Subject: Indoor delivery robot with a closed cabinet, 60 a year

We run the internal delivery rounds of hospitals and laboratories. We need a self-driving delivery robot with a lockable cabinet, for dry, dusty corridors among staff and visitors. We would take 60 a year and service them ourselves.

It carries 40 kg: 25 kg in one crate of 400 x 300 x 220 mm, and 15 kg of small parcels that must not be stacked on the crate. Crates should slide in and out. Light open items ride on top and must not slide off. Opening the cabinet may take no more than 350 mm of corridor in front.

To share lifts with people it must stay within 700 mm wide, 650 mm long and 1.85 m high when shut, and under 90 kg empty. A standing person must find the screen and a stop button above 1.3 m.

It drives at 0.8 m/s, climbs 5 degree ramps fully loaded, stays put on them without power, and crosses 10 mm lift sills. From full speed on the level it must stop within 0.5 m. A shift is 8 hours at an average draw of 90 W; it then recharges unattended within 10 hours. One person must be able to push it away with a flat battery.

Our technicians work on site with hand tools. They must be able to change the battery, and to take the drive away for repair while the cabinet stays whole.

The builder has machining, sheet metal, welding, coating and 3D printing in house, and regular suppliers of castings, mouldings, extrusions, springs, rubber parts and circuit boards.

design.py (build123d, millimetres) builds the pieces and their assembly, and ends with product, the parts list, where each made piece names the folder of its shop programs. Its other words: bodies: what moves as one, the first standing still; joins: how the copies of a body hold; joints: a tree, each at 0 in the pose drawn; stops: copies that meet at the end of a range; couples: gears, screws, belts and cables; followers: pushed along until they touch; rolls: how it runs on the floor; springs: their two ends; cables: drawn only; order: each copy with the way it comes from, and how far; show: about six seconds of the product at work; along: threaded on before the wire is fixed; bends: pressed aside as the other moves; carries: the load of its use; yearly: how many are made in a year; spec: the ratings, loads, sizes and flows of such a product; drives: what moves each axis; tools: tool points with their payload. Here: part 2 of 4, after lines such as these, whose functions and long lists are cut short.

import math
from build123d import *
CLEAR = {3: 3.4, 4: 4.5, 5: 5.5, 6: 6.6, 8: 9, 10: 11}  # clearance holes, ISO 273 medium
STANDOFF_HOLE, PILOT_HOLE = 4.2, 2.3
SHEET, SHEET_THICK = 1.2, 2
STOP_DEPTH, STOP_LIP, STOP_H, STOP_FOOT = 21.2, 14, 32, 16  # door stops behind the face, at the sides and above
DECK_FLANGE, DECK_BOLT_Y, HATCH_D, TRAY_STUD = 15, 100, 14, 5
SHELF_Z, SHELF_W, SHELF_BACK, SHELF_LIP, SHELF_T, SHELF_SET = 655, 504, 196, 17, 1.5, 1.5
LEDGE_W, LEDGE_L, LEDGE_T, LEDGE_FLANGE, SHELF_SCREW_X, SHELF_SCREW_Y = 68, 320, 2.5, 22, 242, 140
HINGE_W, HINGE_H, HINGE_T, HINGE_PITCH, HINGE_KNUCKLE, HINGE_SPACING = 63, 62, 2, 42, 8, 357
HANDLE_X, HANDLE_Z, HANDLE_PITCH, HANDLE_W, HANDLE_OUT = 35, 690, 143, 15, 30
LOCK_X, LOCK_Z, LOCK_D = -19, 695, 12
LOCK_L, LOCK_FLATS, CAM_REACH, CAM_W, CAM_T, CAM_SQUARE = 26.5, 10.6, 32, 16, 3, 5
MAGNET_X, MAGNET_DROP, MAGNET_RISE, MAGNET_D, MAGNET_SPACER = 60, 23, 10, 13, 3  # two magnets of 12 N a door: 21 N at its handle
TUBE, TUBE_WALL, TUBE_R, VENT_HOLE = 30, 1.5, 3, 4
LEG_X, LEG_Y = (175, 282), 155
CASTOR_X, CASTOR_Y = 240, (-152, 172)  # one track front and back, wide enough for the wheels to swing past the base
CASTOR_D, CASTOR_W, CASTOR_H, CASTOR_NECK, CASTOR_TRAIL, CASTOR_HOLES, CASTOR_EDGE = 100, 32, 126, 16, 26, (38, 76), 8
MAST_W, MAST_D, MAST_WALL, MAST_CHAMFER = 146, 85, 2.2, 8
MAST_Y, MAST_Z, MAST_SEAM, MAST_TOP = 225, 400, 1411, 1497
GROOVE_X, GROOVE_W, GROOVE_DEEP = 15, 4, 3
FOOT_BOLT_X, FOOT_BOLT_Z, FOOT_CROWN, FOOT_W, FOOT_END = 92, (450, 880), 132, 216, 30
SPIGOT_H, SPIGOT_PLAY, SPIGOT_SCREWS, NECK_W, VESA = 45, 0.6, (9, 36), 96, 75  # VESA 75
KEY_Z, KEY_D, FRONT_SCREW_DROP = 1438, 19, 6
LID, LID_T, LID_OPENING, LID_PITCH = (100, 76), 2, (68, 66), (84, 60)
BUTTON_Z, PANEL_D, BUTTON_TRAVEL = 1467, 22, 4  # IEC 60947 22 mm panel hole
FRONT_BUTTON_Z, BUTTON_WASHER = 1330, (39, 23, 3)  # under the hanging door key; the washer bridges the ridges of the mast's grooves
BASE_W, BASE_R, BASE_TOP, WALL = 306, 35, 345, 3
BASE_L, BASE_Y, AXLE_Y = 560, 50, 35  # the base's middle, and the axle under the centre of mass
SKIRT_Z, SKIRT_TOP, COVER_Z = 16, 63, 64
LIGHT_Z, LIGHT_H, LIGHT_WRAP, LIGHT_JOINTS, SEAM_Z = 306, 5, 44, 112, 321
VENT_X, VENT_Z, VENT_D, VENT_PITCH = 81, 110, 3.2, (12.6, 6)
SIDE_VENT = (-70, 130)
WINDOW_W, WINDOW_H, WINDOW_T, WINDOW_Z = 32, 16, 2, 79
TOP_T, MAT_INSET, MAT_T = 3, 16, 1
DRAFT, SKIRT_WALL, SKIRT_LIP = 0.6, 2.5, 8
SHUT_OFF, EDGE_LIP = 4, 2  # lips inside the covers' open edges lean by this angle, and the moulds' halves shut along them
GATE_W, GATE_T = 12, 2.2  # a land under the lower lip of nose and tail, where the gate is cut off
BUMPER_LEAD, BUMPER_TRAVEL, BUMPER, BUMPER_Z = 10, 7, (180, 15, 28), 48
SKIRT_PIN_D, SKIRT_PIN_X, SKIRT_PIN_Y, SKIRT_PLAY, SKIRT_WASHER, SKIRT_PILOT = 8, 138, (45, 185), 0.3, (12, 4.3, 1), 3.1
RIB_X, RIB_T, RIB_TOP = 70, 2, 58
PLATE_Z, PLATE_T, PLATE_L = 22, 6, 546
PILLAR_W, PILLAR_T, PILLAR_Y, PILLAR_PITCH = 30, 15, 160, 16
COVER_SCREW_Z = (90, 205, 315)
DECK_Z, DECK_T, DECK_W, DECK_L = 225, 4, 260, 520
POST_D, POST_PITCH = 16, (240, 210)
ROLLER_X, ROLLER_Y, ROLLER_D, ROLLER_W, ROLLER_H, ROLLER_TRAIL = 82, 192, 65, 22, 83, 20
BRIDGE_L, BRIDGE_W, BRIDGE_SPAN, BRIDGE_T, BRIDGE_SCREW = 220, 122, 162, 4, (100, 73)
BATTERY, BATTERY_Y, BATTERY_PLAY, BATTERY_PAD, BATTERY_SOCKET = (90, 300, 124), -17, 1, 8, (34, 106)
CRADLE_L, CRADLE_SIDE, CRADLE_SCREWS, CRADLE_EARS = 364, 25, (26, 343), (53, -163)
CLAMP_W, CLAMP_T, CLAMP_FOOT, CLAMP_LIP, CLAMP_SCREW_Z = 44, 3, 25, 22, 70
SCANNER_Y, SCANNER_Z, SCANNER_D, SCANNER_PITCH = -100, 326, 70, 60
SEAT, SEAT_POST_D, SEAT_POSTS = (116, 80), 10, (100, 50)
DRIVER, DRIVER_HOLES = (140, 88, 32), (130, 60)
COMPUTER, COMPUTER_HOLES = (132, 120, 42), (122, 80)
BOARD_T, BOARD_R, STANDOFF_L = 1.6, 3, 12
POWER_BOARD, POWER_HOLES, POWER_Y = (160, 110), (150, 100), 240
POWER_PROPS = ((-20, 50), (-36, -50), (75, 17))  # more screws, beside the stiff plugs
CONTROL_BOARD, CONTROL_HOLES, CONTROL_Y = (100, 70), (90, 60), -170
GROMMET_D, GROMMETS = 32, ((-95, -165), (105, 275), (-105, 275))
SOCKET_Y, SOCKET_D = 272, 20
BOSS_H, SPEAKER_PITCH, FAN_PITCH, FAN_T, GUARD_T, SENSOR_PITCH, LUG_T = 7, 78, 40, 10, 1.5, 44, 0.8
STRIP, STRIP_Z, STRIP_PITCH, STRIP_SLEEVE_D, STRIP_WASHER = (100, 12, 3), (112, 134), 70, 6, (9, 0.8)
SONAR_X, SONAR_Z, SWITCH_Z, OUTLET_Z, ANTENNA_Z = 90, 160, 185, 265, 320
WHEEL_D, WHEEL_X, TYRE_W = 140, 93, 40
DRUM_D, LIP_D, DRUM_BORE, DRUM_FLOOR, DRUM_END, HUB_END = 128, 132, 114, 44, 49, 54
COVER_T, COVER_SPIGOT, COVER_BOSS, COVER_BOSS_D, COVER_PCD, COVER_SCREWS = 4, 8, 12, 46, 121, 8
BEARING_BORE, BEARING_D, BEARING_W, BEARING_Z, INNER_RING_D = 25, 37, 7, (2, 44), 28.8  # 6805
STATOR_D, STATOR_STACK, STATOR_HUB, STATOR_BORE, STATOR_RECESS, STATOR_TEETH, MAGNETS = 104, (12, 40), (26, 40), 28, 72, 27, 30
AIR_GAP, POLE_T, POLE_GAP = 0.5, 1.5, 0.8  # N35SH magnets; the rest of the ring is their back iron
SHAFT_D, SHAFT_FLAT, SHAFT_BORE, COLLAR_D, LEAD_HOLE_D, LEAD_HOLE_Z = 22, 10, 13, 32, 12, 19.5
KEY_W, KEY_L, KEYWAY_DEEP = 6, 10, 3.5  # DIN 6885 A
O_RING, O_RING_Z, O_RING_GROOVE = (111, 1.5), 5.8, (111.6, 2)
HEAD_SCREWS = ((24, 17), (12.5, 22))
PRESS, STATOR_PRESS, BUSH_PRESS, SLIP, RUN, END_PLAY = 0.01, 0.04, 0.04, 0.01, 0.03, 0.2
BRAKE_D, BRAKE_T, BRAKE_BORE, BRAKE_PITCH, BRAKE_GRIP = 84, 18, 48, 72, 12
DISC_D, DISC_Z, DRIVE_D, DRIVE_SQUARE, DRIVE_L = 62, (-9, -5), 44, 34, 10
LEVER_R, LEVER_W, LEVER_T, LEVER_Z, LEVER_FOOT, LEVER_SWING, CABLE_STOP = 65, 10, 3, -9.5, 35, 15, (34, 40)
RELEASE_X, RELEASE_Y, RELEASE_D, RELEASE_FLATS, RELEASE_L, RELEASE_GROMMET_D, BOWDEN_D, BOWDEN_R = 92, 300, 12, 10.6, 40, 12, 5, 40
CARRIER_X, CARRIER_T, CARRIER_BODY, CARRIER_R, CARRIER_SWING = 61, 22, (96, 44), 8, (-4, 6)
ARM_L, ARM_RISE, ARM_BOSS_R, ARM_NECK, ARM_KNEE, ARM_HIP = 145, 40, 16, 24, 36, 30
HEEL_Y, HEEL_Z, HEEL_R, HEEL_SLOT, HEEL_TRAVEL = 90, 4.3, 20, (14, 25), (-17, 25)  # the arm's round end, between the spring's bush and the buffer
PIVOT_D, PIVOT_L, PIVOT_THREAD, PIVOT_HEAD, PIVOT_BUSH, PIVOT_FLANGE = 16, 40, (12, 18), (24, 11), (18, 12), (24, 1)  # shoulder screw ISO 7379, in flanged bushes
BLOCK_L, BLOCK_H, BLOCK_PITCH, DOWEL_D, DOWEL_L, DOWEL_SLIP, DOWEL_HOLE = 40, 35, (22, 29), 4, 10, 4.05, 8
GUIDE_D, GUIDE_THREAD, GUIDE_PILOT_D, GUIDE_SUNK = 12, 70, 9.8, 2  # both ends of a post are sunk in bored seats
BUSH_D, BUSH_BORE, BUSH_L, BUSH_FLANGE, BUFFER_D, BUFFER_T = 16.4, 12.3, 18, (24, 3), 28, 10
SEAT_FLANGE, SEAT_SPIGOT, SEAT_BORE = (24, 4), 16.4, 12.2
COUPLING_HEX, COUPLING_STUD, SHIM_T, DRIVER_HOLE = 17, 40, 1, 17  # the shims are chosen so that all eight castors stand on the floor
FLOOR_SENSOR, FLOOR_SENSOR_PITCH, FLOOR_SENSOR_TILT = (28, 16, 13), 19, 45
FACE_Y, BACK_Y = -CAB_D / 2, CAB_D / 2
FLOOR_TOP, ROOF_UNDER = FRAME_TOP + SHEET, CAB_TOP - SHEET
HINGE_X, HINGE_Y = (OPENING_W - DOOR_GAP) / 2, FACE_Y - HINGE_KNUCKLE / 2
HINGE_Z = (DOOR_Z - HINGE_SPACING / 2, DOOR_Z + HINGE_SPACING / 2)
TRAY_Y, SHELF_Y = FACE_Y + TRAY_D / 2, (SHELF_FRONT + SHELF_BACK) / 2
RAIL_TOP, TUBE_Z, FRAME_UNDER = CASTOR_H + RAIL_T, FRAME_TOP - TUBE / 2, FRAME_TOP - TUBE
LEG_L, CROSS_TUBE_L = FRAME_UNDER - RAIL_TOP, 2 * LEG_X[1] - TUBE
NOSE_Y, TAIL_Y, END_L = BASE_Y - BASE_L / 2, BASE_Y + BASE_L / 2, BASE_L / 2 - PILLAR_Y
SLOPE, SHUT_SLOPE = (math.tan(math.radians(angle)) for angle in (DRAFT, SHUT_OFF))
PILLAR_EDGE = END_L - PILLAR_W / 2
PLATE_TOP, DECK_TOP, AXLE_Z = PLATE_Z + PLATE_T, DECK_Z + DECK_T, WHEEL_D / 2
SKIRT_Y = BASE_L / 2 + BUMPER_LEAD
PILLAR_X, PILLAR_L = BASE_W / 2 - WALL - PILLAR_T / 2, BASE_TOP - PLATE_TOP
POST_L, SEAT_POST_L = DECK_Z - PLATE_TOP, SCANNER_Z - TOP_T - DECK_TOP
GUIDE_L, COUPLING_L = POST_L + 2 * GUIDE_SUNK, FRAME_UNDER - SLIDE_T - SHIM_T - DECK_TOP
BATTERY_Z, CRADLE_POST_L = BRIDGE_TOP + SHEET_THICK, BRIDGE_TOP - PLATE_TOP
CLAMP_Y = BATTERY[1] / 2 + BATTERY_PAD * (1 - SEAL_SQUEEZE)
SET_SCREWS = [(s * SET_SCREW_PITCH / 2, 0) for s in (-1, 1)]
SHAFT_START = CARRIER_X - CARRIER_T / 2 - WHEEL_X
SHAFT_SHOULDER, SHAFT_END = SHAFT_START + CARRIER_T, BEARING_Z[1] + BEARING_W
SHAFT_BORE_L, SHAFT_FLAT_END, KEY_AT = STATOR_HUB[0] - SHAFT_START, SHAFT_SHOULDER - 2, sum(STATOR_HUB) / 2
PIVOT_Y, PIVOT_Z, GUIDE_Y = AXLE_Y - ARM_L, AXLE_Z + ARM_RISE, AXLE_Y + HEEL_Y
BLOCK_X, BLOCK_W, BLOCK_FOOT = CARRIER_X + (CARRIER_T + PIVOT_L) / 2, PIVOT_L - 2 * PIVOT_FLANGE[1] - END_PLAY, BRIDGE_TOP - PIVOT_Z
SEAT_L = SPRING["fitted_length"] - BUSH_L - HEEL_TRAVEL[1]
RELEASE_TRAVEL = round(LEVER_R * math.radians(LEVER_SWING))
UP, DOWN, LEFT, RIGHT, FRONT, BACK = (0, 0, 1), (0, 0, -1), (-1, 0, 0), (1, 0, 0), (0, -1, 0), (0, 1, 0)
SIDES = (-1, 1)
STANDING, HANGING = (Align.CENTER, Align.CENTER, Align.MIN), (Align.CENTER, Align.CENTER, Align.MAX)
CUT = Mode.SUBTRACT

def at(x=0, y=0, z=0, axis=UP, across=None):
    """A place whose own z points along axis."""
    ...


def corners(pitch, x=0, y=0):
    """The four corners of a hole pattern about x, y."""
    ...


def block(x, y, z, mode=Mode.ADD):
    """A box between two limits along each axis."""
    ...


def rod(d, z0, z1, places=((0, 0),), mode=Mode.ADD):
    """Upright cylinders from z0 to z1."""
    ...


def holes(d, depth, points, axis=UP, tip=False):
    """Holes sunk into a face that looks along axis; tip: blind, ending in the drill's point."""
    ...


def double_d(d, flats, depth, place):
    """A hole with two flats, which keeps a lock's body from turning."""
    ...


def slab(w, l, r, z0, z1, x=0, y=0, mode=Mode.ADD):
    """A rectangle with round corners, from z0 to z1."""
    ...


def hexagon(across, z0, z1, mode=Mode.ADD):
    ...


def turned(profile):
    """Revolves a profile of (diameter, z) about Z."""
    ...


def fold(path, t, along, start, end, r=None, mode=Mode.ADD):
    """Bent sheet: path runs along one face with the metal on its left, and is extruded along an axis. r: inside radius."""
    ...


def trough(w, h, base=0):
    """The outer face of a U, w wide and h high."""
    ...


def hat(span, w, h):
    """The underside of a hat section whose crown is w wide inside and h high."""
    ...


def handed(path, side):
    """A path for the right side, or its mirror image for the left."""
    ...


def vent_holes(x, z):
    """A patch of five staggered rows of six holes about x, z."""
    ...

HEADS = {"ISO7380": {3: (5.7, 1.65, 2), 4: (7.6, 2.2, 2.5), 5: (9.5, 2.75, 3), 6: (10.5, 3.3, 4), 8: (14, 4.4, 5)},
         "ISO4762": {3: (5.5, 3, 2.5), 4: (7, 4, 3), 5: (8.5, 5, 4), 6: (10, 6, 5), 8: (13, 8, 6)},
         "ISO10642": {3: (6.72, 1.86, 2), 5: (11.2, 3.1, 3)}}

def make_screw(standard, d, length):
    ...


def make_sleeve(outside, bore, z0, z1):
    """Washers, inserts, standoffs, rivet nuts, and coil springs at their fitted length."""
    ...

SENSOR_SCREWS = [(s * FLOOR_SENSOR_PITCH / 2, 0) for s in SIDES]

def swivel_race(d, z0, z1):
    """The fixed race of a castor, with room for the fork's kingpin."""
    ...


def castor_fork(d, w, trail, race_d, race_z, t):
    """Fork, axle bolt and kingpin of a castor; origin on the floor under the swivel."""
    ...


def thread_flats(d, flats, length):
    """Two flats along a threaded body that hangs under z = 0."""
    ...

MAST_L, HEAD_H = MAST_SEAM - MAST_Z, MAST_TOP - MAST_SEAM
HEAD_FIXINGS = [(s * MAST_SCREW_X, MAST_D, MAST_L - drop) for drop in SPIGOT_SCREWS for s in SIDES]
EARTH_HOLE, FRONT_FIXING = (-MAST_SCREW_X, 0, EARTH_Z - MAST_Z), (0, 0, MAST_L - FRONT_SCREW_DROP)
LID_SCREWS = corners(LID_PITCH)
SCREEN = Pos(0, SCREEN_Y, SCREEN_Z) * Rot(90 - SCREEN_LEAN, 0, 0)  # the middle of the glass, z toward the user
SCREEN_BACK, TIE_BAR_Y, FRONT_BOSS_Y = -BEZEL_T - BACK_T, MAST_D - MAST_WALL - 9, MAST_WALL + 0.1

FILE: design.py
def make_door_key():
    """Origin in its eye."""
    with BuildPart() as key:
        with BuildSketch(Plane.YZ):
            with Locations((0, -7)):
                Ellipse(10, 11.5)
            with Locations((0, -26)):
                RectangleRounded(5.5, 22, 2)
            Circle(2, mode=CUT)
        extrude(amount=0.75, both=True)
    return key.part


def make_stop_switch():
    with BuildPart() as switch:
        turned([(0, -34), (PANEL_D, -34), (PANEL_D, 0), (30, 0), (30, 5), (12.1, 5), (12.1, -4), (16.1, -4), (16.1, -6 - BUTTON_TRAVEL), (0, -6 - BUTTON_TRAVEL)])
    return switch.part


def make_stop_button():
    with BuildPart() as button:
        turned([(0, -6), (16, -6), (16, -4), (12, -4), (12, 10), (40, 10), (40, 19), (0, 19)])
        fillet(button.edges().group_by(Axis.Z)[-1], 6)
    return button.part


# ---------------------------------------------------------------- base: covers (origin on the floor, under the middle of the outer face)

def half_width(y):
    """Of nose and tail, which open by their draft and touch the pillars' edges."""
    return BASE_W / 2 + (y - PILLAR_EDGE) * SLOPE


def base_wrap(inset, t, length, z0, z1, mode=Mode.ADD):
    """A wall that follows one end of the base round both corners."""
    half = [(half_width(y) - inset, y) for y in (inset, length)]
    fold(handed(half, -1) + half, t, "Z", z0, z1, r=BASE_R - inset - t, mode=mode)


def drawn_wrap(inset, t, length, z0, z1):
    """The same with draft on its upper and lower edge; z0 and z1 hold at the outer face."""
    with BuildPart() as wrap:
        base_wrap(inset, t, length, z0 - 1, z1 + 1)
        with BuildSketch(Plane.YZ) as side:
            Polygon((-2, z0 - 2 * SLOPE), (END_L, z0 + END_L * SLOPE), (END_L, z1 - END_L * SLOPE), (-2, z1 + 2 * SLOPE), align=None)
        extrude(side.sketch, BASE_W, both=True, mode=Mode.INTERSECT)
    return wrap.part


def bosses(points):
    """Bosses for tapping screws inside an end wall."""
    with Locations(*[at(x, WALL + BOSS_H, z, BACK) for x, z in points]):
        Cone(3.1, 2.9, BOSS_H + 1, align=HANGING)
    holes(PILOT_HOLE, BOSS_H + 1.2, [(x, WALL + BOSS_H, z) for x, z in points], BACK)


SENSOR_BOSSES = [(s * SENSOR_PITCH / 2, WINDOW_Z) for s in SIDES]
SPEAKER_BOSSES = [(s * SPEAKER_PITCH / 2 - VENT_X, VENT_Z) for s in SIDES]
FAN_BOSSES = corners((FAN_PITCH, FAN_PITCH), VENT_X, VENT_Z)
LIGHT_DEEP, LIGHT_LEAD, END_SCREW_Y, END_DEPTH = WALL + 2, 4, END_L - PILLAR_PITCH / 2, END_L - 0.3
GATE = (-GATE_W / 2, GATE_W / 2), (WALL + EDGE_LIP - GATE_T, WALL + EDGE_LIP)


def end_opening(z0, z1):
    """The room that the lips of nose and tail enclose; its sides run into the wall at the pillars' edges."""
    half = [(BASE_W / 2 - WALL + (y - PILLAR_EDGE) * SHUT_SLOPE, y) for y in (WALL + EDGE_LIP, END_L)]
    with BuildPart() as opening:
        with BuildSketch(Plane.XY.offset(z0)) as plan:
            Polygon(*handed(half, -1), *half, align=None)
            fillet(plan.vertices().group_by(Axis.Y)[0], BASE_R - WALL - EDGE_LIP)
        extrude(amount=z1 - z0)
    return opening.part


def end_side(*stations):
    """The side view of nose and tail, from pairs of y and how far both edges are drawn in there."""
    with BuildSketch(Plane.YZ) as side:
        Polygon(*[(y, COVER_Z + by) for y, by in stations], *[(y, BASE_TOP - by) for y, by in stations[::-1]], align=None)
    return side.sketch


def end_wall():
    """The plain wall, with a lip inside its upper and lower edge."""
    edges = [(y, (END_L - y) * SLOPE) for y in (-1, END_L)]
    roots = [(y, EDGE_LIP + abs(y - PILLAR_EDGE) * SLOPE) for y in (-1, PILLAR_EDGE, END_L)]
    opening = end_opening(COVER_Z, BASE_TOP)
    with BuildPart() as lips:
        base_wrap(0, BASE_R / 2, END_DEPTH, COVER_Z, BASE_TOP)
        add(opening, mode=CUT)
        extrude(end_side(*edges), BASE_W, both=True, mode=Mode.INTERSECT)
        extrude(end_side(*roots), BASE_W, both=True, mode=CUT)
    with BuildPart() as wall:
        base_wrap(0, WALL, END_DEPTH, COVER_Z, BASE_TOP)
        extrude(end_side(*roots), BASE_W, both=True, mode=Mode.INTERSECT)
        add(lips.part)
    return wall.part


def end_cover(vent_z, drilled):
    """What nose and tail share: wall, seam, vents, sensor window and screw holes; drawn from the mould along y."""
    add(end_wall())
    block(*GATE, (COVER_Z, COVER_Z + EDGE_LIP))
    base_wrap(-1, 1.6, END_L, SEAM_Z - 0.6, SEAM_Z + 0.6, CUT)
    holes(VENT_D, WALL, [(x, 0, z) for s in SIDES for x, z in vent_holes(s * VENT_X, vent_z)], FRONT)
    for lip, deep in ((0, WINDOW_T), (2, WALL)):
        with BuildSketch(Plane.XZ) as window:
            with Locations((0, WINDOW_Z)):
                RectangleRounded(WINDOW_W - 2 * lip, WINDOW_H - 2 * lip, 3 - lip)
        extrude(window.sketch, -deep, mode=CUT)
    bosses(SENSOR_BOSSES)
    if drilled:
        holes(CLEAR[4], 2 * BASE_W, [(BASE_W, END_SCREW_Y, z) for z in COVER_SCREW_Z], RIGHT)


def make_nose(drilled=True):
    half = LIGHT_H / 2 + 0.15 + LIGHT_WRAP * SLOPE
    with BuildPart() as nose:
        end_cover(VENT_Z, drilled)
        add(drawn_wrap(1, LIGHT_DEEP + 1, LIGHT_WRAP + 2, LIGHT_Z - half - 2, LIGHT_Z + half + 2))
        add(drawn_wrap(-1, LIGHT_DEEP + 1, LIGHT_WRAP, LIGHT_Z - half, LIGHT_Z + half), mode=CUT)
        bosses(SPEAKER_BOSSES + FAN_BOSSES)
        if drilled:
            holes(LIGHT_LEAD, 2 * LIGHT_DEEP, [(0, 0, LIGHT_Z)], FRONT)  # the light's lead
    return nose.part


def make_tail(drilled=True):
    with BuildPart() as tail:
        end_cover(OUTLET_Z, drilled)
        holes(PANEL_D + 0.3, WALL, [(0, 0, SWITCH_Z), *[(s * SONAR_X, 0, SONAR_Z) for s in SIDES]], FRONT)
        holes(STRIP_SLEEVE_D + 0.2, WALL, [(s * STRIP_PITCH / 2, 0, z) for s in SIDES for z in STRIP_Z], FRONT)
    return tail.part


def skirt_tub(inset, z0, length, edge):
    """Half the base's plan from z0 up, opening by the draft, with a round lower edge."""
    inset += (PLATE_TOP - z0) * SLOPE
    with BuildPart() as tub:
        with BuildSketch(Plane.XY.offset(z0)) as plan:
            with Locations((0, inset)):
                Rectangle(BASE_W - 2 * inset, length - inset, align=(Align.CENTER, Align.MIN))
            fillet(plan.vertices().group_by(Axis.Y)[0], BASE_R - inset)
        extrude(amount=SKIRT_TOP - z0, taper=-DRAFT)
        fillet(tub.edges().group_by(Axis.Z)[0].sort_by(Axis.Y)[:-1], edge)
    return tub.part


SKIRT_L, SKIRT_EDGE, SKIRT_FLOOR = SKIRT_Y - (BUMPER_TRAVEL + 1) / 2, 4.5, SKIRT_Z + SKIRT_WALL
SKIRT_PINS = [(s * SKIRT_PIN_X, y) for s in SIDES for y in SKIRT_PIN_Y]
RIB_Y = SKIRT_Y - PLATE_L / 2 - BUMPER_TRAVEL


def skirt_opening(y0, y1):
    """The room between the two lips at the skirt's open end, which run out at its top."""
    top = BASE_W / 2 - SKIRT_WALL + (SKIRT_TOP - PLATE_TOP) * SLOPE
    half = [(top - (SKIRT_TOP - z) * SHUT_SLOPE, z) for z in (SKIRT_FLOOR, SKIRT_TOP)]
    with BuildPart() as opening:
        with BuildSketch(Plane.XZ.offset(-y1)):
            Polygon(*handed(half, -1), *half, align=None)
        extrude(amount=y1 - y0)
    return opening.part


def make_skirt():
    """Hangs from washers on its four pins; its ribs work the safety edge, and stop on the bottom plate."""
    inside, lip = skirt_tub(SKIRT_WALL, SKIRT_FLOOR, SKIRT_L - EDGE_LIP, SKIRT_EDGE - SKIRT_WALL), skirt_tub(SKIRT_LIP, SKIRT_Z - 2, BASE_L, 1)
    outside, pin_l = skirt_tub(0, SKIRT_Z, SKIRT_L, SKIRT_EDGE), PLATE_TOP - SKIRT_FLOOR
    with BuildPart() as skirt:
        add(outside)
        add([inside, lip, skirt_opening(SKIRT_L - 2 * EDGE_LIP, BASE_L)], mode=CUT)
        # tabs, pins and ribs
        for x, y in SKIRT_PINS:
            slab(BASE_W - SKIRT_LIP - 2 * SKIRT_PIN_X + 3, 2 * SKIRT_PIN_D, 3, SKIRT_Z, SKIRT_FLOOR, x - math.copysign(2, x), y)
        with Locations(*[(x, y, SKIRT_FLOOR) for x, y in SKIRT_PINS]):
            Cone(SKIRT_PIN_D / 2 + pin_l * SLOPE, SKIRT_PIN_D / 2, pin_l, align=STANDING)
        rod(SKIRT_PILOT, SKIRT_FLOOR, PLATE_TOP, SKIRT_PINS, CUT)
        for s in SIDES:
            slab(SKIRT_PIN_D * 2, SKIRT_LIP, 2, SKIRT_Z, SKIRT_FLOOR, s * RIB_X, RIB_Y - 1)
        with BuildSketch(Plane.XY.offset(SKIRT_FLOOR)) as ribs:
            with Locations(*[(s * RIB_X, RIB_Y) for s in SIDES]):
                Rectangle(RIB_T, RIB_Y - 1, align=(Align.CENTER, Align.MAX))
        extrude(ribs.sketch, RIB_TOP - SKIRT_FLOOR, taper=DRAFT)
    return skirt.part


SIDE_SCREWS = [(s * (PILLAR_Y - PILLAR_PITCH / 2), z) for s in SIDES for z in COVER_SCREW_Z]


def make_side_cover():
    """Flat: x along the base from its middle, y the height over the floor."""
    with BuildPart() as cover:
        with BuildSketch():
            with Locations((0, (COVER_Z + BASE_TOP) / 2)):
                Rectangle(2 * PILLAR_Y - 0.6, BASE_TOP - COVER_Z)
            with Locations(*SIDE_SCREWS):
                Circle(CLEAR[4] / 2, mode=CUT)
            with Locations(*vent_holes(*SIDE_VENT)):
                Circle(VENT_D / 2, mode=CUT)
        extrude(amount=WALL / 2, both=True)
    return cover.part


def make_light_strip():
    with BuildPart() as strip:
        base_wrap(0, WALL, LIGHT_WRAP - 0.6, -LIGHT_H / 2, LIGHT_H / 2)
        with Locations((0, 0, -LIGHT_H / 2)):  # the nicks between its four segments
            with GridLocations(LIGHT_JOINTS, 1, 3, 1):
                Box(2, 2 * WALL + 1, LIGHT_H - 1, mode=CUT)
    return strip.part


def make_led_tape():
    with BuildPart() as tape:
        base_wrap(WALL, LIGHT_DEEP - WALL, LIGHT_WRAP - 2, -2, 2)
    return tape.part


def make_window():
    with BuildPart() as window:
        slab(WINDOW_W - 0.6, WINDOW_H - 0.6, 2.7, 0, WINDOW_T)
    return window.part


PILLAR_SCREWS = [(x, y + k * PILLAR_PITCH / 2) for x, y in corners((2 * PILLAR_X, 2 * PILLAR_Y)) for k in SIDES]
POSTS, RELEASES = corners(POST_PITCH), [(s * RELEASE_X, RELEASE_Y - BASE_Y) for s in SIDES]


def top_openings():
    """Openings for scanner and coupling posts."""
    for d, places in ((SCANNER_D + 4, [(0, SCANNER_Y - BASE_Y)]), (COUPLING_HEX + 5, POSTS)):
        rod(d, 0, TOP_T, places, CUT)


def make_top_plate():
    with BuildPart() as plate:
        slab(BASE_W - 1, BASE_L - 1, BASE_R - 0.5, 0, TOP_T)
        top_openings()
        rod(SOCKET_D + 0.3, 0, TOP_T, [(0, SOCKET_Y - BASE_Y)], CUT)
        rod(CLEAR[5], 0, TOP_T, PILLAR_SCREWS, CUT)
        for x, y in RELEASES:
            double_d(RELEASE_D + 0.3, RELEASE_FLATS + 0.3, TOP_T, at(x, y, TOP_T))
    return plate.part


def make_top_mat():
    with BuildPart() as mat:
        slab(BASE_W - 2 * MAT_INSET, BASE_L - 2 * MAT_INSET, BASE_R - MAT_INSET, 0, MAT_T)
        top_openings()
        rod(SOCKET_D + 14, 0, MAT_T, [(0, SOCKET_Y - BASE_Y)], CUT)
        rod(RELEASE_D + 6, 0, MAT_T, RELEASES, CUT)
    return mat.part


# ---------------------------------------------------------------- base: chassis (plates have their origin in the middle of the base)

GUIDES = [(s * CARRIER_X, GUIDE_Y - BASE_Y) for s in SIDES]
ROLLERS = corners((2 * ROLLER_X, 2 * ROLLER_Y))
BRIDGE_FEET = corners((2 * BRIDGE_SCREW[0], 2 * BRIDGE_SCREW[1]))
BRIDGE_SCREWS = [(x, y + s * ROLLER_Y) for s in SIDES for x, y in BRIDGE_FEET]
CRADLE_POSTS = corners(CRADLE_SCREWS, 0, BATTERY_Y - BASE_Y)[1::2]
EARS = [(s * CRADLE_EARS[0], CRADLE_EARS[1]) for s in SIDES]
EAR_SCREWS = [(x, y + BATTERY_Y - BASE_Y) for x, y in EARS]
BRIDGE_TAPS = corners(DRIVER_HOLES) + [(x, y + ROLLER_Y) for x, y in EAR_SCREWS]
BLOCK_SCREWS, BLOCK_DOWELS = corners(BLOCK_PITCH), [(0, s * BLOCK_PITCH[1] / 2) for s in SIDES]
PIVOT_TAPS, PIVOT_DOWELS = ([(s * BLOCK_X + x, PIVOT_Y - BASE_Y + ROLLER_Y + y) for s in SIDES for x, y in pattern] for pattern in (BLOCK_SCREWS, BLOCK_DOWELS))
WEB_TAPS = [(s * CRADLE_SCREWS[0] / 2, -BRIDGE_W / 2, CLAMP_SCREW_Z - PLATE_TOP) for s in SIDES]
WEB_Y = BASE_Y - ROLLER_Y - BRIDGE_W / 2
SEAT_FEET = corners(SEAT_POSTS, 0, SCANNER_Y - BASE_Y)
POWER_SCREWS, CONTROL_SCREWS = [*corners(POWER_HOLES), *POWER_PROPS], corners(CONTROL_HOLES)
STANDOFFS = [(x, y + middle - BASE_Y) for middle, screws in ((POWER_Y, POWER_SCREWS), (CONTROL_Y, CONTROL_SCREWS)) for x, y in screws]


def make_bottom_plate():
    with BuildPart() as plate:
        with BuildSketch():
            RectangleRounded(BASE_W - 2 * WALL - 1, PLATE_L, BASE_R - WALL - 0.5)
            for edge, long in ((WHEEL_X - 3, WHEEL_D), (WHEEL_X + SHAFT_SHOULDER - 4, BRAKE_D - 16)):  # for wheel and brake
                with Locations(*[(s * (edge + 50), AXLE_Y - BASE_Y) for s in SIDES]):
                    RectangleRounded(100, long, 8, mode=CUT)
            with Locations(*ROLLERS):
                Circle(ROLLER_D / 2 + ROLLER_TRAIL + 4, mode=CUT)
            with Locations(*[(x, end * (SKIRT_Y - y - BUMPER_TRAVEL / 2 - 2 * SKIRT_PLAY)) for x, y in SKIRT_PINS for end in SIDES]):  # the skirt's pins rest in their outer ends
                SlotCenterToCenter(BUMPER_TRAVEL + 2 * SKIRT_PLAY + 0.2, SKIRT_PIN_D + 2 * SKIRT_PLAY, rotation=90, mode=CUT)
        extrude(amount=PLATE_T)
        for d, places in ((CLEAR[6], GUIDES + POSTS), (CLEAR[5], PILLAR_SCREWS), (5, BRIDGE_SCREWS), (CLEAR[4], CRADLE_POSTS)):
            rod(d, 0, PLATE_T, places, CUT)
        rod(GUIDE_D, PLATE_T - GUIDE_SUNK, PLATE_T, GUIDES, CUT)
    return plate.part


def make_middle_deck():
    with BuildPart() as deck:
        slab(DECK_W, DECK_L, 20, 0, DECK_T)
        for d, places in ((CLEAR[6], GUIDES + POSTS), (CLEAR[4], SEAT_FEET), (4, corners(COMPUTER_HOLES)), (STANDOFF_HOLE, STANDOFFS), (GROMMET_D, [(x, y - BASE_Y) for x, y in GROMMETS]),
                          (RELEASE_GROMMET_D, RELEASES)):
            rod(d, 0, DECK_T, places, CUT)
        rod(GUIDE_PILOT_D, 0, GUIDE_SUNK, GUIDES, CUT)
    return deck.part


def make_scanner_seat():
    with BuildPart() as seat:
        slab(*SEAT, 6, 0, TOP_T)
        rod(CLEAR[4], 0, TOP_T, corners(SEAT_POSTS), CUT)
        rod(CLEAR[3], 0, TOP_T, corners((SCANNER_PITCH, SCANNER_PITCH)), CUT)
    return seat.part


def tapped_ends(d, depth, length, places=((0, 0),)):
    holes(d, depth, [(x, y, length) for x, y in places], UP, tip=True)
    holes(d, depth, [(x, y, 0) for x, y in places], DOWN, tip=True)


PILLAR_ENDS = [(0, s * PILLAR_PITCH / 2) for s in SIDES]
PILLAR_HOLES = [(y, z - PLATE_TOP) for _, y in PILLAR_ENDS for z in COVER_SCREW_Z]
TAP_DEPTH = {4: 12, 5: 15, 6: 22}


def make_pillar():
    with BuildPart() as pillar:
        Box(PILLAR_T, PILLAR_W, PILLAR_L, align=STANDING)
        tapped_ends(5, TAP_DEPTH[5], PILLAR_L, PILLAR_ENDS)
        holes(4, PILLAR_T, [(PILLAR_T / 2, y, z) for y, z in PILLAR_HOLES], RIGHT)
    return pillar.part


def make_deck_post():
    with BuildPart() as post:
        rod(POST_D, 0, POST_L)
        tapped_ends(6, TAP_DEPTH[6], POST_L)
    return post.part


def make_coupling_post():
    with BuildPart() as post:
        hexagon(COUPLING_HEX, 0, COUPLING_L)
        tapped_ends(6, TAP_DEPTH[6], COUPLING_L)
    return post.part


def make_seat_post():
    with BuildPart() as post:
        rod(SEAT_POST_D, 0, SEAT_POST_L)
        tapped_ends(4, TAP_DEPTH[4], SEAT_POST_L)
    return post.part


def make_castor_bridge():
    high = ROLLER_H - PLATE_TOP
    with BuildPart() as bridge:
        fold(hat(BRIDGE_SPAN, BRIDGE_W - 2 * BRIDGE_T, high), BRIDGE_T, "X", -BRIDGE_L / 2, BRIDGE_L / 2)
        rod(CLEAR[5], 0, BRIDGE_T, BRIDGE_FEET, CUT)
        rod(10.2, high, high + BRIDGE_T, [(s * ROLLER_X, 0) for s in SIDES], CUT)
        for d, places in ((4, BRIDGE_TAPS), (5, PIVOT_TAPS), (DOWEL_SLIP, PIVOT_DOWELS)):
            rod(d, high, high + BRIDGE_T, places, CUT)
        holes(5, BRIDGE_T, WEB_TAPS, FRONT)
    return bridge.part


def make_battery_cradle():
    """The battery slides out of it through the nose, once the front clamp is off."""
    wide, side = BATTERY[0] + 2 * (BATTERY_PLAY + SHEET_THICK), BATTERY[1] / 2 - 10
    with BuildPart() as cradle:
        slab(wide - 6 * SHEET_THICK, CRADLE_L, 5, 0, SHEET_THICK)
        fold(trough(wide, CRADLE_SIDE), SHEET_THICK, "Y", -side, side)
        slab(2 * CRADLE_EARS[0] + 14, 16, 5, 0, SHEET_THICK, 0, CRADLE_EARS[1])
        rod(CLEAR[4], 0, SHEET_THICK, EARS + corners(CRADLE_SCREWS)[1::2], CUT)
    return cradle.part


def make_battery_clamp():
    """Holds the rear end of the battery, and down; origin under the battery's middle."""
    high = BATTERY[2] + BATTERY_PLAY
    with BuildPart() as clamp:
        fold([(CLAMP_Y - CLAMP_LIP, high), (CLAMP_Y, high), (CLAMP_Y, 0), (CLAMP_Y + CLAMP_FOOT, 0)], CLAMP_T, "X", -CLAMP_W / 2, CLAMP_W / 2)
        rod(CLEAR[4], 0, CLAMP_T, corners(CRADLE_SCREWS)[1::2], CUT)
    return clamp.part


def make_front_clamp():
    """The same at the front end; it reaches down the castor bridge's web, where a driver gets at its screws through the open nose."""
    high, web, screws = BATTERY[2] + BATTERY_PLAY, BATTERY_Y - WEB_Y, CLAMP_SCREW_Z - BATTERY_Z
    with BuildPart() as clamp:
        fold([(CLAMP_Y - CLAMP_LIP, high), (CLAMP_Y, high), (CLAMP_Y, 0), (web, 0), (web, screws - 10)], CLAMP_T, "X", -CLAMP_W / 2, CLAMP_W / 2)
        holes(CLEAR[5], CLAMP_T, [(x, web + CLAMP_T, screws) for x, _, _ in WEB_TAPS], BACK)
    return clamp.part


def make_bumper():
    """A hollow rubber profile with a contact strip in its crest."""
    with BuildPart() as edge:
        Box(*BUMPER, align=STANDING)
        fillet(edge.edges().filter_by(Axis.X).group_by(Axis.Z)[-1], 5)
    return edge.part


def make_cradle_post():
    with BuildPart() as post:
        rod(SEAT_POST_D, 0, CRADLE_POST_L)
        tapped_ends(4, TAP_DEPTH[4], CRADLE_POST_L)
    return post.part


def make_battery_pad():
    with BuildPart() as pad:
        slab(CLAMP_W - 4, BATTERY[2] - 24, 5, 0, BATTERY_PAD)
    return pad.part


def make_roller_stem():
    with BuildPart() as stem:
        swivel_race(34, ROLLER_H - 10, ROLLER_H - 3)
        hexagon(17, ROLLER_H - 3, ROLLER_H)
        rod(10, ROLLER_H, ROLLER_H + 18)
    return stem.part


def make_roller_fork():
    with BuildPart() as fork:
        castor_fork(ROLLER_D, ROLLER_W, ROLLER_TRAIL, 34, ROLLER_H - 10, 2)
    return fork.part


def make_roller_wheel():
    with BuildPart() as wheel:
        Cylinder(ROLLER_D / 2, ROLLER_W)
        fillet(wheel.edges().filter_by(GeomType.CIRCLE), 5)
        Cylinder(8, ROLLER_W + 5.6)
        Hole(4.05)
    return wheel.part


# ---------------------------------------------------------------- hub motor (z along the axle, x up)

COVER_HOLES = [(COVER_PCD / 2 * math.cos(a), COVER_PCD / 2 * math.sin(a)) for a in ((k + 0.5) * 2 * math.pi / COVER_SCREWS for k in range(COVER_SCREWS))]
BRAKE_SCREWS = [(0, s * BRAKE_PITCH / 2) for s in SIDES]
LEAD_IN, RELIEF_D, COVER_BORE, TYRE_END = 0.5, 34, BEARING_BORE + 2, COVER_T + TYRE_W
KEYWAY_W = KEY_W - 2 * PRESS  # P9
COVER_TAP, BEARING_SEAT = 12, BEARING_D - 2 * PRESS  # N7: the outer rings turn under load; bearings 6805-2RS C3


def make_motor_shaft():
    seat, stator, c = BEARING_BORE - SLIP, STATOR_BORE + STATOR_PRESS, LEAD_IN  # g6: the inner rings stand still under the load, and slide on
    first = BEARING_Z[0] + BEARING_W + END_PLAY
    with BuildPart() as shaft:
        turned([(0, SHAFT_START), (SHAFT_D - RUN - 2 * c, SHAFT_START), (SHAFT_D - RUN, SHAFT_START + c), (SHAFT_D - RUN, SHAFT_SHOULDER),
                (seat - 0.6, SHAFT_SHOULDER), (seat, SHAFT_SHOULDER + 0.3), (seat, first), (STATOR_BORE, first), (STATOR_BORE, first + 1.3), (COLLAR_D, first + 1.3),
                (COLLAR_D, STATOR_HUB[0]), (stator, STATOR_HUB[0]), (stator, BEARING_Z[1] - c), (stator - 2 * c, BEARING_Z[1]),
                (seat, BEARING_Z[1]), (seat, SHAFT_END - c), (seat - 2 * c, SHAFT_END), (0, SHAFT_END)])
        holes(SHAFT_BORE, SHAFT_BORE_L, [(0, 0, SHAFT_START)], DOWN, tip=True)
        holes(LEAD_HOLE_D, COLLAR_D / 2, [(COLLAR_D / 2, 0, LEAD_HOLE_Z)], RIGHT)
        block((SHAFT_FLAT, SHAFT_D), (-SHAFT_D, SHAFT_D), (SHAFT_START, SHAFT_FLAT_END), CUT)
        with BuildSketch(Plane.YZ.offset(STATOR_BORE / 2 - KEYWAY_DEEP)):
            with Locations((0, KEY_AT)):
                SlotOverall(KEY_L, KEYWAY_W, rotation=90)
        extrude(amount=KEY_W, mode=CUT)
    return shaft.part


def make_shaft_key():
    with BuildPart() as key:
        with BuildSketch(Plane.YZ):
            SlotOverall(KEY_L, KEY_W, rotation=90)
        extrude(amount=KEY_W)
    return key.part

def make_stator():
    z0, z1 = STATOR_STACK
    with BuildPart() as stator:
        with BuildSketch(Plane.XY.offset(z0)):
            Circle(STATOR_D / 2)
            with PolarLocations(STATOR_D / 2, STATOR_TEETH):
                Rectangle(3, 2.5, mode=CUT)
        extrude(amount=z1 - z0)
        rod(STATOR_D - 5, z0 - 3, z1 + 3)  # windings
        rod(STATOR_RECESS, z0 - 3, STATOR_HUB[0], mode=CUT)
        rod(STATOR_RECESS, STATOR_HUB[0] + 5, z1 + 3, mode=CUT)
        rod(STATOR_BORE + 12, *STATOR_HUB)
        rod(STATOR_BORE, *STATOR_HUB, mode=CUT)
        block((0, STATOR_BORE / 2 + 2.8), (-KEY_W / 2, KEY_W / 2), STATOR_HUB, CUT)
        rod(3, STATOR_HUB[0], STATOR_HUB[0] + 5, HEAD_SCREWS, CUT)
    return stator.part


def make_magnet_ring():
    with BuildPart() as ring:
        with BuildSketch(Plane.XY.offset(STATOR_STACK[0])):
            Circle(DRUM_BORE / 2 - RUN)
            Circle(STATOR_D / 2 + AIR_GAP, mode=CUT)
            with PolarLocations(STATOR_D / 2 + AIR_GAP, MAGNETS):
                Rectangle(2 * POLE_T, POLE_GAP, mode=CUT)
        extrude(amount=STATOR_STACK[1] - STATOR_STACK[0])
    return ring.part


def make_motor_drum():
    c = LEAD_IN
    with BuildPart() as drum:
        turned([(DRUM_BORE + 2 * c, COVER_T), (DRUM_D - 2 * c, COVER_T), (DRUM_D, COVER_T + c), (DRUM_D, TYRE_END), (LIP_D, TYRE_END), (LIP_D, DRUM_END - c), (LIP_D - 2 * c, DRUM_END),
                (58, DRUM_END), (44, HUB_END), (0, HUB_END), (0, SHAFT_END + 1), (RELIEF_D, SHAFT_END + 1), (RELIEF_D, SHAFT_END), (BEARING_SEAT, SHAFT_END),
                (BEARING_SEAT, DRUM_FLOOR + c), (BEARING_D + 2 * c, DRUM_FLOOR), (DRUM_BORE - 8, DRUM_FLOOR), (DRUM_BORE - 8, STATOR_STACK[1]), (DRUM_BORE, STATOR_STACK[1]), (DRUM_BORE, COVER_T + c)])
        holes(3, COVER_TAP, [(x, y, COVER_T) for x, y in COVER_HOLES], DOWN, tip=True)
    return drum.part


def make_motor_cover():
    """Its inboard square drives the brake's disc."""
    c, spigot, (root, wide) = LEAD_IN, DRUM_BORE - 2 * RUN, O_RING_GROOVE
    with BuildPart() as cover:
        turned([(COVER_BORE, -DRIVE_L), (DRIVE_D - 2, -DRIVE_L), (DRIVE_D, 1 - DRIVE_L), (DRIVE_D, 0), (LIP_D - 2 * c, 0), (LIP_D, c), (LIP_D, COVER_T), (spigot, COVER_T),
                (spigot, O_RING_Z - wide / 2), (root, O_RING_Z - wide / 2), (root, O_RING_Z + wide / 2), (spigot, O_RING_Z + wide / 2),
                (spigot, COVER_SPIGOT - c), (spigot - 2 * c, COVER_SPIGOT), (COVER_BOSS_D - RUN, COVER_SPIGOT), (COVER_BOSS_D - RUN, COVER_BOSS - c), (COVER_BOSS_D - RUN - 2 * c, COVER_BOSS),
                (BEARING_D + 2 * c, COVER_BOSS), (BEARING_SEAT, COVER_BOSS - c), (BEARING_SEAT, BEARING_Z[0]), (RELIEF_D, BEARING_Z[0]),
                (RELIEF_D, BEARING_Z[0] - 1), (COVER_BORE, BEARING_Z[0] - 1)])
        with BuildSketch(Plane.XY.offset(-DRIVE_L)):
            Circle(DRIVE_D)
            Rectangle(DRIVE_SQUARE, DRIVE_SQUARE, mode=CUT)
        extrude(amount=DRIVE_L - 1, mode=CUT)
        rod(CLEAR[3], 0, COVER_T, COVER_HOLES, CUT)
    return cover.part


def make_tyre():
    with BuildPart() as tyre:
        Cylinder(WHEEL_D / 2, TYRE_W)
        fillet(tyre.edges().filter_by(GeomType.CIRCLE), 4.5)
        Hole(DRUM_D / 2 + RUN)
    return tyre.part


def make_encoder_head():
    web = STATOR_HUB[0]
    with BuildPart() as head:
        with BuildSketch(Plane.XY.offset(web - 3)):
            Polygon((21, 1), (30, 1), (30, 17), (25, 22), (12, 27), (7, 20), (21, 11), align=None)
        extrude(amount=3)
        block((21, 30), (1, 13), (COVER_BOSS + 0.8, web))
        rod(CLEAR[3], web - 3, web, HEAD_SCREWS, CUT)
    return head.part


def make_brake():
    """Coil, springs, armature and counter plate, with room for disc and lever, and a cable stop for either hand."""
    z0, z1, window = SHAFT_SHOULDER, SHAFT_SHOULDER + BRAKE_T, BRAKE_D / 2 * math.sin(math.radians(LEVER_SWING)) + LEVER_W / 2 + 1
    with BuildPart() as brake:
        rod(BRAKE_D, z0, z1)
        for s in SIDES:
            block((LEVER_W, LEVER_R + LEVER_W / 2), [s * y for y in CABLE_STOP], (LEVER_Z - LEVER_W / 2, LEVER_Z + LEVER_W / 2))
        holes(2, 2 * CABLE_STOP[1], [(LEVER_R, CABLE_STOP[1], LEVER_Z)], BACK)
        block((LEVER_FOOT - 3, BRAKE_D / 2), (-window, window), (LEVER_Z - LEVER_T / 2 - 0.05, LEVER_Z + LEVER_T / 2 + 0.05), CUT)
        rod(BRAKE_BORE, z0, z1, mode=CUT)
        rod(DISC_D + 1, DISC_Z[0] - 0.1, DISC_Z[1] + 0.1, mode=CUT)
        with Locations(*[(x, y, z1) for x, y in BRAKE_SCREWS]):
            CounterBoreHole(CLEAR[4] / 2, 3.75, BRAKE_T - BRAKE_GRIP, BRAKE_T)
    return brake.part


def make_brake_lever():
    """Turns about the axle, and draws the armature off the disc over ball ramps."""
    with BuildPart() as lever:
        slab(LEVER_R + LEVER_W / 2 - LEVER_FOOT, LEVER_W, 4, LEVER_Z - LEVER_T / 2, LEVER_Z + LEVER_T / 2, (LEVER_R + LEVER_W / 2 + LEVER_FOOT) / 2)
        rod(3, LEVER_Z - LEVER_T / 2, LEVER_Z + LEVER_T / 2, [(LEVER_R, 0)], CUT)
    return lever.part


def make_release_body():
    room = 4 - RELEASE_L
    with BuildPart() as body:
        turned([(2, -RELEASE_L), (RELEASE_D, -RELEASE_L), (RELEASE_D, 0), (16, 0), (16, 2), (10, 2), (10, 4), (6.1, 4),
                (6.1, room + 3 + RELEASE_TRAVEL), (8.1, room + 3 + RELEASE_TRAVEL), (8.1, room), (2, room)])
        thread_flats(RELEASE_D, RELEASE_FLATS, RELEASE_L)
    return body.part


def make_release_knob():
    """Its head stands above the scanner's plane."""
    room = 4 - RELEASE_L
    with BuildPart() as knob:
        turned([(0, room), (8, room), (8, room + 3), (6, room + 3), (6, 20), (12, 20), (14, 27), (25, 29), (25, 36), (0, 36)])
        fillet(knob.edges().group_by(Axis.Z)[-1], 3)
    return knob.part


def make_brake_disc():
    with BuildPart() as disc:
        with BuildSketch(Plane.XY.offset(DISC_Z[0])):
            Circle(DISC_D / 2)
            RectangleRounded(DRIVE_SQUARE + 0.2, DRIVE_SQUARE + 0.2, 3, mode=CUT)
        extrude(amount=DISC_Z[1] - DISC_Z[0])
    return disc.part


# ---------------------------------------------------------------- suspension

def make_carrier():
    """The trailing arm; origin on the axle, x along it."""
    (long, high), half, neck = (v / 2 for v in CARRIER_BODY), CARRIER_T / 2, ARM_NECK / 2
    with BuildPart() as carrier:
        with BuildSketch(Plane.YZ) as side:
            Polygon((-ARM_L, ARM_RISE - neck), (ARM_KNEE - ARM_L, ARM_RISE - neck), (-long, -high), (long, -high), (HEEL_Y, HEEL_Z - HEEL_R / 2),
                    (HEEL_Y, HEEL_Z + HEEL_R / 2), (long, high), (-ARM_HIP, high), (ARM_KNEE - ARM_L, ARM_RISE + neck), (-ARM_L, ARM_RISE + neck), align=None)
            for centre, r in (((-ARM_L, ARM_RISE), ARM_BOSS_R), ((HEEL_Y, HEEL_Z), HEEL_R)):
                with Locations(centre):
                    Circle(r)
            fillet([v for v in side.vertices() if -ARM_L < v.X < HEEL_Y], CARRIER_R)
        extrude(amount=half, both=True)
        holes(SHAFT_D, CARRIER_T, [(half, 0, 0)], RIGHT)
        chamfer([e for e in carrier.edges().filter_by(GeomType.CIRCLE) if round(2 * e.radius, 1) == SHAFT_D], 0.3)
        holes(PIVOT_THREAD[0], CARRIER_T, [(half, -ARM_L, ARM_RISE)], RIGHT)
        holes(4, CARRIER_T, [(half, y, 0) for _, y in BRAKE_SCREWS], RIGHT)
        rod(6, 0, high, SET_SCREWS, CUT)
        with BuildSketch(Plane((0, HEEL_Y, HEEL_Z))):
            SlotOverall(*HEEL_SLOT[::-1], rotation=90)
        extrude(amount=HEEL_R + 1, both=True, mode=CUT)
    return carrier.part


def make_pivot_block():
    """Origin in the middle of its bore."""
    with BuildPart() as pivot:
        block((-BLOCK_W / 2, BLOCK_W / 2), (-BLOCK_L / 2, BLOCK_L / 2), (BLOCK_FOOT, BLOCK_FOOT + BLOCK_H))
        holes(PIVOT_BUSH[0], BLOCK_W, [(BLOCK_W / 2, 0, 0)], RIGHT)
        chamfer(pivot.edges().filter_by(GeomType.CIRCLE), LEAD_IN)
        rod(CLEAR[5], BLOCK_FOOT, BLOCK_FOOT + BLOCK_H, BLOCK_SCREWS, CUT)
        holes(DOWEL_D, DOWEL_HOLE, [(x, y, BLOCK_FOOT) for x, y in BLOCK_DOWELS], DOWN, tip=True)
    return pivot.part


def make_pivot_bush():
    """Origin under the flange."""
    d, long, (flange, t), bore = PIVOT_BUSH[0] + BUSH_PRESS, PIVOT_BUSH[1], PIVOT_FLANGE, PIVOT_D + RUN
    with BuildPart() as bush:
        turned([(bore, t - long), (d - 0.6, t - long), (d, t - long + 0.8), (d, 0), (flange, 0), (flange, t), (bore + 0.6, t), (bore, t - 0.3)])
    return bush.part


def make_pivot_screw():
    (d, long), (head, high), shoulder = PIVOT_THREAD, PIVOT_HEAD, PIVOT_D - RUN
    with BuildPart() as screw:
        turned([(0, -PIVOT_L - long), (d - 2, -PIVOT_L - long), (d, 1 - PIVOT_L - long), (d, -PIVOT_L), (shoulder, -PIVOT_L), (shoulder, 0), (head, 0), (head, high - 1), (head - 2, high), (0, high)])
        hexagon(8, high - 6, high, CUT)
    return screw.part


def make_guide_post():
    """A pilot at each end; the upper one passes the preload nuts."""
    foot, head, pilot, c = GUIDE_D - RUN, GUIDE_PILOT_D - RUN, GUIDE_SUNK + 1, LEAD_IN
    with BuildPart() as post:
        turned([(0, 0), (foot - 2 * c, 0), (foot, c), (foot, pilot), (GUIDE_D, pilot + c), (GUIDE_D, GUIDE_L - pilot - 1),
                (head, GUIDE_L - pilot), (head, GUIDE_L - c), (head - 2 * c, GUIDE_L), (0, GUIDE_L)])
        tapped_ends(6, TAP_DEPTH[6], GUIDE_L)
    return post.part


def make_guide_bush():
    """Slides on the post and keeps the spring square; its flange rides on the arm's heel. Origin on the spring's end."""
    (flange, t), bore, d = BUSH_FLANGE, BUSH_BORE, BUSH_D
    with BuildPart() as bush:
        turned([(bore, -BUSH_L), (d - 1, -BUSH_L), (d, 1 - BUSH_L), (d, 0), (flange, 0), (flange, t), (bore + 1, t), (bore, t - 0.5)])
    return bush.part


def make_spring_seat():
    """Guides the spring, and its end stops the bush; origin on the spring's top."""
    (flange, t), bore, d, long = SEAT_FLANGE, SEAT_BORE, SEAT_SPIGOT, SEAT_L
    with BuildPart() as seat:
        turned([(bore, -long), (d - 1, -long), (d, 1 - long), (d, 0), (flange, 0), (flange, t), (bore, t)])
    return seat.part


def make_buffer():
    with BuildPart() as buffer:
        rod(BUFFER_D, 0, BUFFER_T)
        rod(GUIDE_D + 0.2, 0, BUFFER_T, mode=CUT)
    return buffer.part


# ---------------------------------------------------------------- electrics

def make_board(size, screws):
    with BuildPart() as board:
        slab(*size, BOARD_R, 0, BOARD_T)
        rod(3.2, 0, BOARD_T, screws, CUT)
    return board.part


def make_power_board():
    return make_board(POWER_BOARD, POWER_SCREWS)


def make_control_board():
    return make_board(CONTROL_BOARD, CONTROL_SCREWS)


def make_charging_strip():
    long, wide, t = STRIP
    with BuildPart() as strip:
        slab(long, wide, wide / 2 - 1, 0, t)
        with Locations(*[(s * STRIP_PITCH / 2, 0, t) for s in SIDES]):
            CounterSinkHole(CLEAR[3] / 2, HEADS["ISO10642"][3][0] / 2, t, 90)
    return strip.part


def make_battery():
    with BuildPart() as battery:
        Box(*BATTERY, align=STANDING)
        fillet(battery.edges(), 4)
        with Locations(at(BATTERY_SOCKET[0], -BATTERY[1] / 2, BATTERY_SOCKET[1], FRONT)):
            Box(12, 20, 10, align=STANDING)  # its socket
    return battery.part


def make_finned_unit(size, pitch):
    """Driver and computer: a finned case on a mounting plate, with sockets along both long sides."""
    w, l, h = size
    with BuildPart() as unit:
        slab(w, l, 4, 0, 2)
        slab(w - 22, l, 2, 2, h)
        with Locations((0, 0, h)):
            with GridLocations(8, 1, int(w - 30) // 8, 1):
                Box(5, l, 6, align=HANGING, mode=CUT)
        for x in (-36, 0, 36):
            for s in SIDES:
                block((x - 13, x + 13), (s * l / 2, s * (l / 2 + 4)), (8, 20))
        rod(CLEAR[4], 0, 2, corners(pitch), CUT)
    return unit.part


def make_scanner():
    with BuildPart() as scanner:
        slab(77, 77, 12, 0, 18)
        rod(SCANNER_D, 18, 39)
        fillet(scanner.edges().group_by(Axis.Z)[-1], 3)
        rod(3, 0, 7, corners((SCANNER_PITCH, SCANNER_PITCH)), CUT)
    return scanner.part


def make_lugged_unit(w, h, deep, pitch):
    """Speaker and range sensor: a case with two lugs; origin under the lugs, the working face toward -z."""
    with BuildPart() as unit:
        slab(w, h, 3, 1 - BOSS_H, deep + 1 - BOSS_H)
        slab(pitch + 8, 9, 4, 0, 2)
        rod(3.2, 0, 2, [(s * pitch / 2, 0) for s in SIDES], CUT)
    return unit.part


def make_floor_sensor():
    w, h, deep = FLOOR_SENSOR
    with BuildPart() as sensor:
        slab(w, h, 2, 0, deep)
        slab(8, 6, 2, deep - 0.3, deep, mode=CUT)  # its window
        with Locations(*[(x, y, deep) for x, y in SENSOR_SCREWS]):
            CounterBoreHole(CLEAR[3] / 2, 3, deep - 4, deep)
    return sensor.part


def make_fan():
    with BuildPart() as fan:
        slab(50, 50, 4, 0, FAN_T)
        rod(47, 0, FAN_T, mode=CUT)
        rod(22, 0, FAN_T)
        with PolarLocations(17, 7):
            Box(14, 2, 8, rotation=(35, 0, 0), align=STANDING)
        rod(CLEAR[3], 0, FAN_T, corners((FAN_PITCH, FAN_PITCH)), CUT)
    return fan.part


def make_fan_guard():
    with BuildPart() as guard:
        with BuildSketch():
            for r in (22, 16, 10, 4):
                Circle(r)
                Circle(r - GUARD_T, mode=CUT)
            for angle in (45, -45):
                Rectangle(FAN_PITCH * math.sqrt(2), GUARD_T, rotation=angle)
            with GridLocations(FAN_PITCH, FAN_PITCH, 2, 2):
                Circle(3.5)
                Circle(CLEAR[3] / 2, mode=CUT)
        extrude(amount=GUARD_T)
    return guard.part


def make_panel_unit(deep):
    """Main switch and ultrasonic sensor, nearly flush, for a 22 mm panel hole."""
    with BuildPart() as unit:
        turned([(0, -deep), (PANEL_D, -deep), (PANEL_D, 0), (27, 0), (25, 2), (17, 2), (16, 2.5), (0, 2.5)])
    return unit.part


def make_antenna():
    with BuildPart() as antenna:
        slab(90, 14, 2, 0, 2)
    return antenna.part


def make_grommet(d, flange):
    with BuildPart() as grommet:
        turned([(d - 6, -2), (flange, -2), (flange, 0), (d, 0), (d, DECK_T), (flange, DECK_T), (flange, DECK_T + 2), (d - 6, DECK_T + 2)])
    return grommet.part


def make_harness_socket():
    with BuildPart() as socket:
        turned([(0, -16), (SOCKET_D, -16), (SOCKET_D, 0), (26, 0), (26, 2), (SOCKET_D, 2), (SOCKET_D, 12), (0, 12)])
    return socket.part


def make_harness_plug():
    with BuildPart() as plug:
        turned([(SOCKET_D, 4), (25, 4), (25, 18), (19, 20), (19, 34), (13, 42), (0, 42), (0, 12), (SOCKET_D, 12)])
    return plug.part


# ---------------------------------------------------------------- places

def on_base(places, z, axis=UP):
    """Places for points that are given about the middle of the base."""
    return [at(x, BASE_Y + y, z, axis) for x, y in places]


def outward(side):
    return RIGHT if side > 0 else LEFT


def inside(cover, points, y):
    """Places on an end cover whose z points into the base."""
    return [cover * at(x, y, z, BACK) for x, z in points]


NOSE, TAIL = at(0, NOSE_Y), at(0, TAIL_Y, across=LEFT)
MOTORS = [at(s * WHEEL_X, AXLE_Y, AXLE_Z, outward(s)) for s in SIDES]
CASTORS = [(s * CASTOR_X, y) for s in SIDES for y in CASTOR_Y]
DECK_BOLTS = corners((2 * LEG_X[1], 2 * DECK_BOLT_Y))
CASTOR_BOLTS = [p for x, y in CASTORS for p in corners(CASTOR_HOLES, x, y)]
HINGES = [at(s * HINGE_X, FACE_Y, z, FRONT, outward(s)) for s in SIDES for z in HINGE_Z]
HINGE_SCREWS = [(s * (HINGE_X + leaf * HINGE_PITCH / 2), z + k * HINGE_PITCH / 2) for leaf in (1, -1) for s in SIDES for z in HINGE_Z for k in SIDES]
HANDLE_SCREWS = [(s * HANDLE_X, HANDLE_Z + k * HANDLE_PITCH / 2) for s in SIDES for k in SIDES]
SHELF_SCREWS = corners((2 * SHELF_SCREW_X, 2 * SHELF_SCREW_Y), 0, SHELF_Y)
FOOT_BOLTS = [(s * FOOT_BOLT_X, z) for s in SIDES for z in FOOT_BOLT_Z]
STOP_Y = FACE_Y + STOP_DEPTH
MAST, KEY, BUTTON = Pos(0, MAST_Y, MAST_Z), at(0, MAST_Y, KEY_Z, FRONT), at(0, MAST_Y + MAST_D + LID_T, BUTTON_Z, BACK)
HEAD_LID = at(0, MAST_Y + MAST_D, MAST_SEAM + HEAD_H / 2, BACK, LEFT)
FRONT_BUTTON, RIDGE = at(0, MAST_Y, FRONT_BUTTON_Z, FRONT), MAST_WALL + GROOVE_DEEP
LOCK, SOCKET = at(LOCK_X, FACE_Y, LOCK_Z, FRONT), at(0, SOCKET_Y, BASE_TOP + TOP_T)
GUSSETS = [Location(Plane((s * (LEG_X[0] + TUBE / 2 if way > 0 else LEG_X[1] - TUBE / 2), k * LEG_Y, z), x_dir=(s * way, 0, 0), z_dir=(0, -s * way * rise, 0)))
           for s in SIDES for k in SIDES for way in SIDES for z, rise in ((RAIL_TOP, 1), (RAIL_TOP + LEG_L, -1))]
CLAMPS = [at(0, BATTERY_Y, BATTERY_Z, across=way) for way in (LEFT, RIGHT)]
MAGNETS_AT = [(s * MAGNET_X, z) for z in (ROOF_UNDER - MAGNET_DROP, SHELF_Z - SHELF_T + MAGNET_RISE) for s in SIDES]
BRACKETS = [at(s * CASTOR_X, k * (LEG_Y + TUBE / 2), FRAME_UNDER, across=outward(k)) for s in SIDES for k in SIDES]
CARRIERS, BLOCKS = [at(s * CARRIER_X, AXLE_Y, AXLE_Z) for s in SIDES], [at(s * BLOCK_X, PIVOT_Y, PIVOT_Z) for s in SIDES]
SKIRTS, KNOBS = [end * Pos(0, -BUMPER_LEAD) for end in (NOSE, TAIL)], on_base(RELEASES, BASE_TOP + TOP_T)
EARTH, CAM = MAST * at(*EARTH_HOLE, FRONT), LOCK * Pos(0, 0, -LOCK_L - CAM_T)
WASHER_Y = WALL + STRIP_WASHER[1]
PANEL_HOLES = [(0, SWITCH_Z), *[(s * SONAR_X, SONAR_Z) for s in SIDES]]
HEAD_INSERTS, HEAD_GRIPS = zip(*[(MAST * at(x, y - MAST_WALL, z, BACK), MAST_WALL) for x, y, z in HEAD_FIXINGS], *[(SCREEN * Pos(x, y, SCREEN_BACK), WALL) for x, y in corners((VESA, VESA))],
                               *[(HEAD_LID * Pos(*p), LID_T) for p in LID_SCREWS], (MAST * at(0, FRONT_BOSS_Y, FRONT_FIXING[2], FRONT), FRONT_BOSS_Y))
STRIP_SCREWS = [(s * STRIP_PITCH / 2, z) for z in STRIP_Z for s in SIDES]
CASE_SCREWS = [at(s * x, BASE_Y + y, z, outward(s)) for points in (
    *[[(half_width(END_SCREW_Y), end * (BASE_L / 2 - END_SCREW_Y), z) for z in COVER_SCREW_Z] for end in SIDES],
    [(BASE_W / 2, y, z) for y, z in SIDE_SCREWS]) for s in SIDES for x, y, z in points]


def placed(piece, places):
    return [place * piece for place in places]


if __name__ == "__main__":
    button_screw = lambda d, length: make_screw("ISO7380", d, length)
    cap_screw = lambda d, length: make_screw("ISO4762", d, length)
    spring = lambda s: make_sleeve(s["outer"], s["outer"] - 2 * s["wire"], 0, s["fitted_length"])
    in_motors = lambda *places: [motor * place for motor in MOTORS for place in places or [Pos()]]
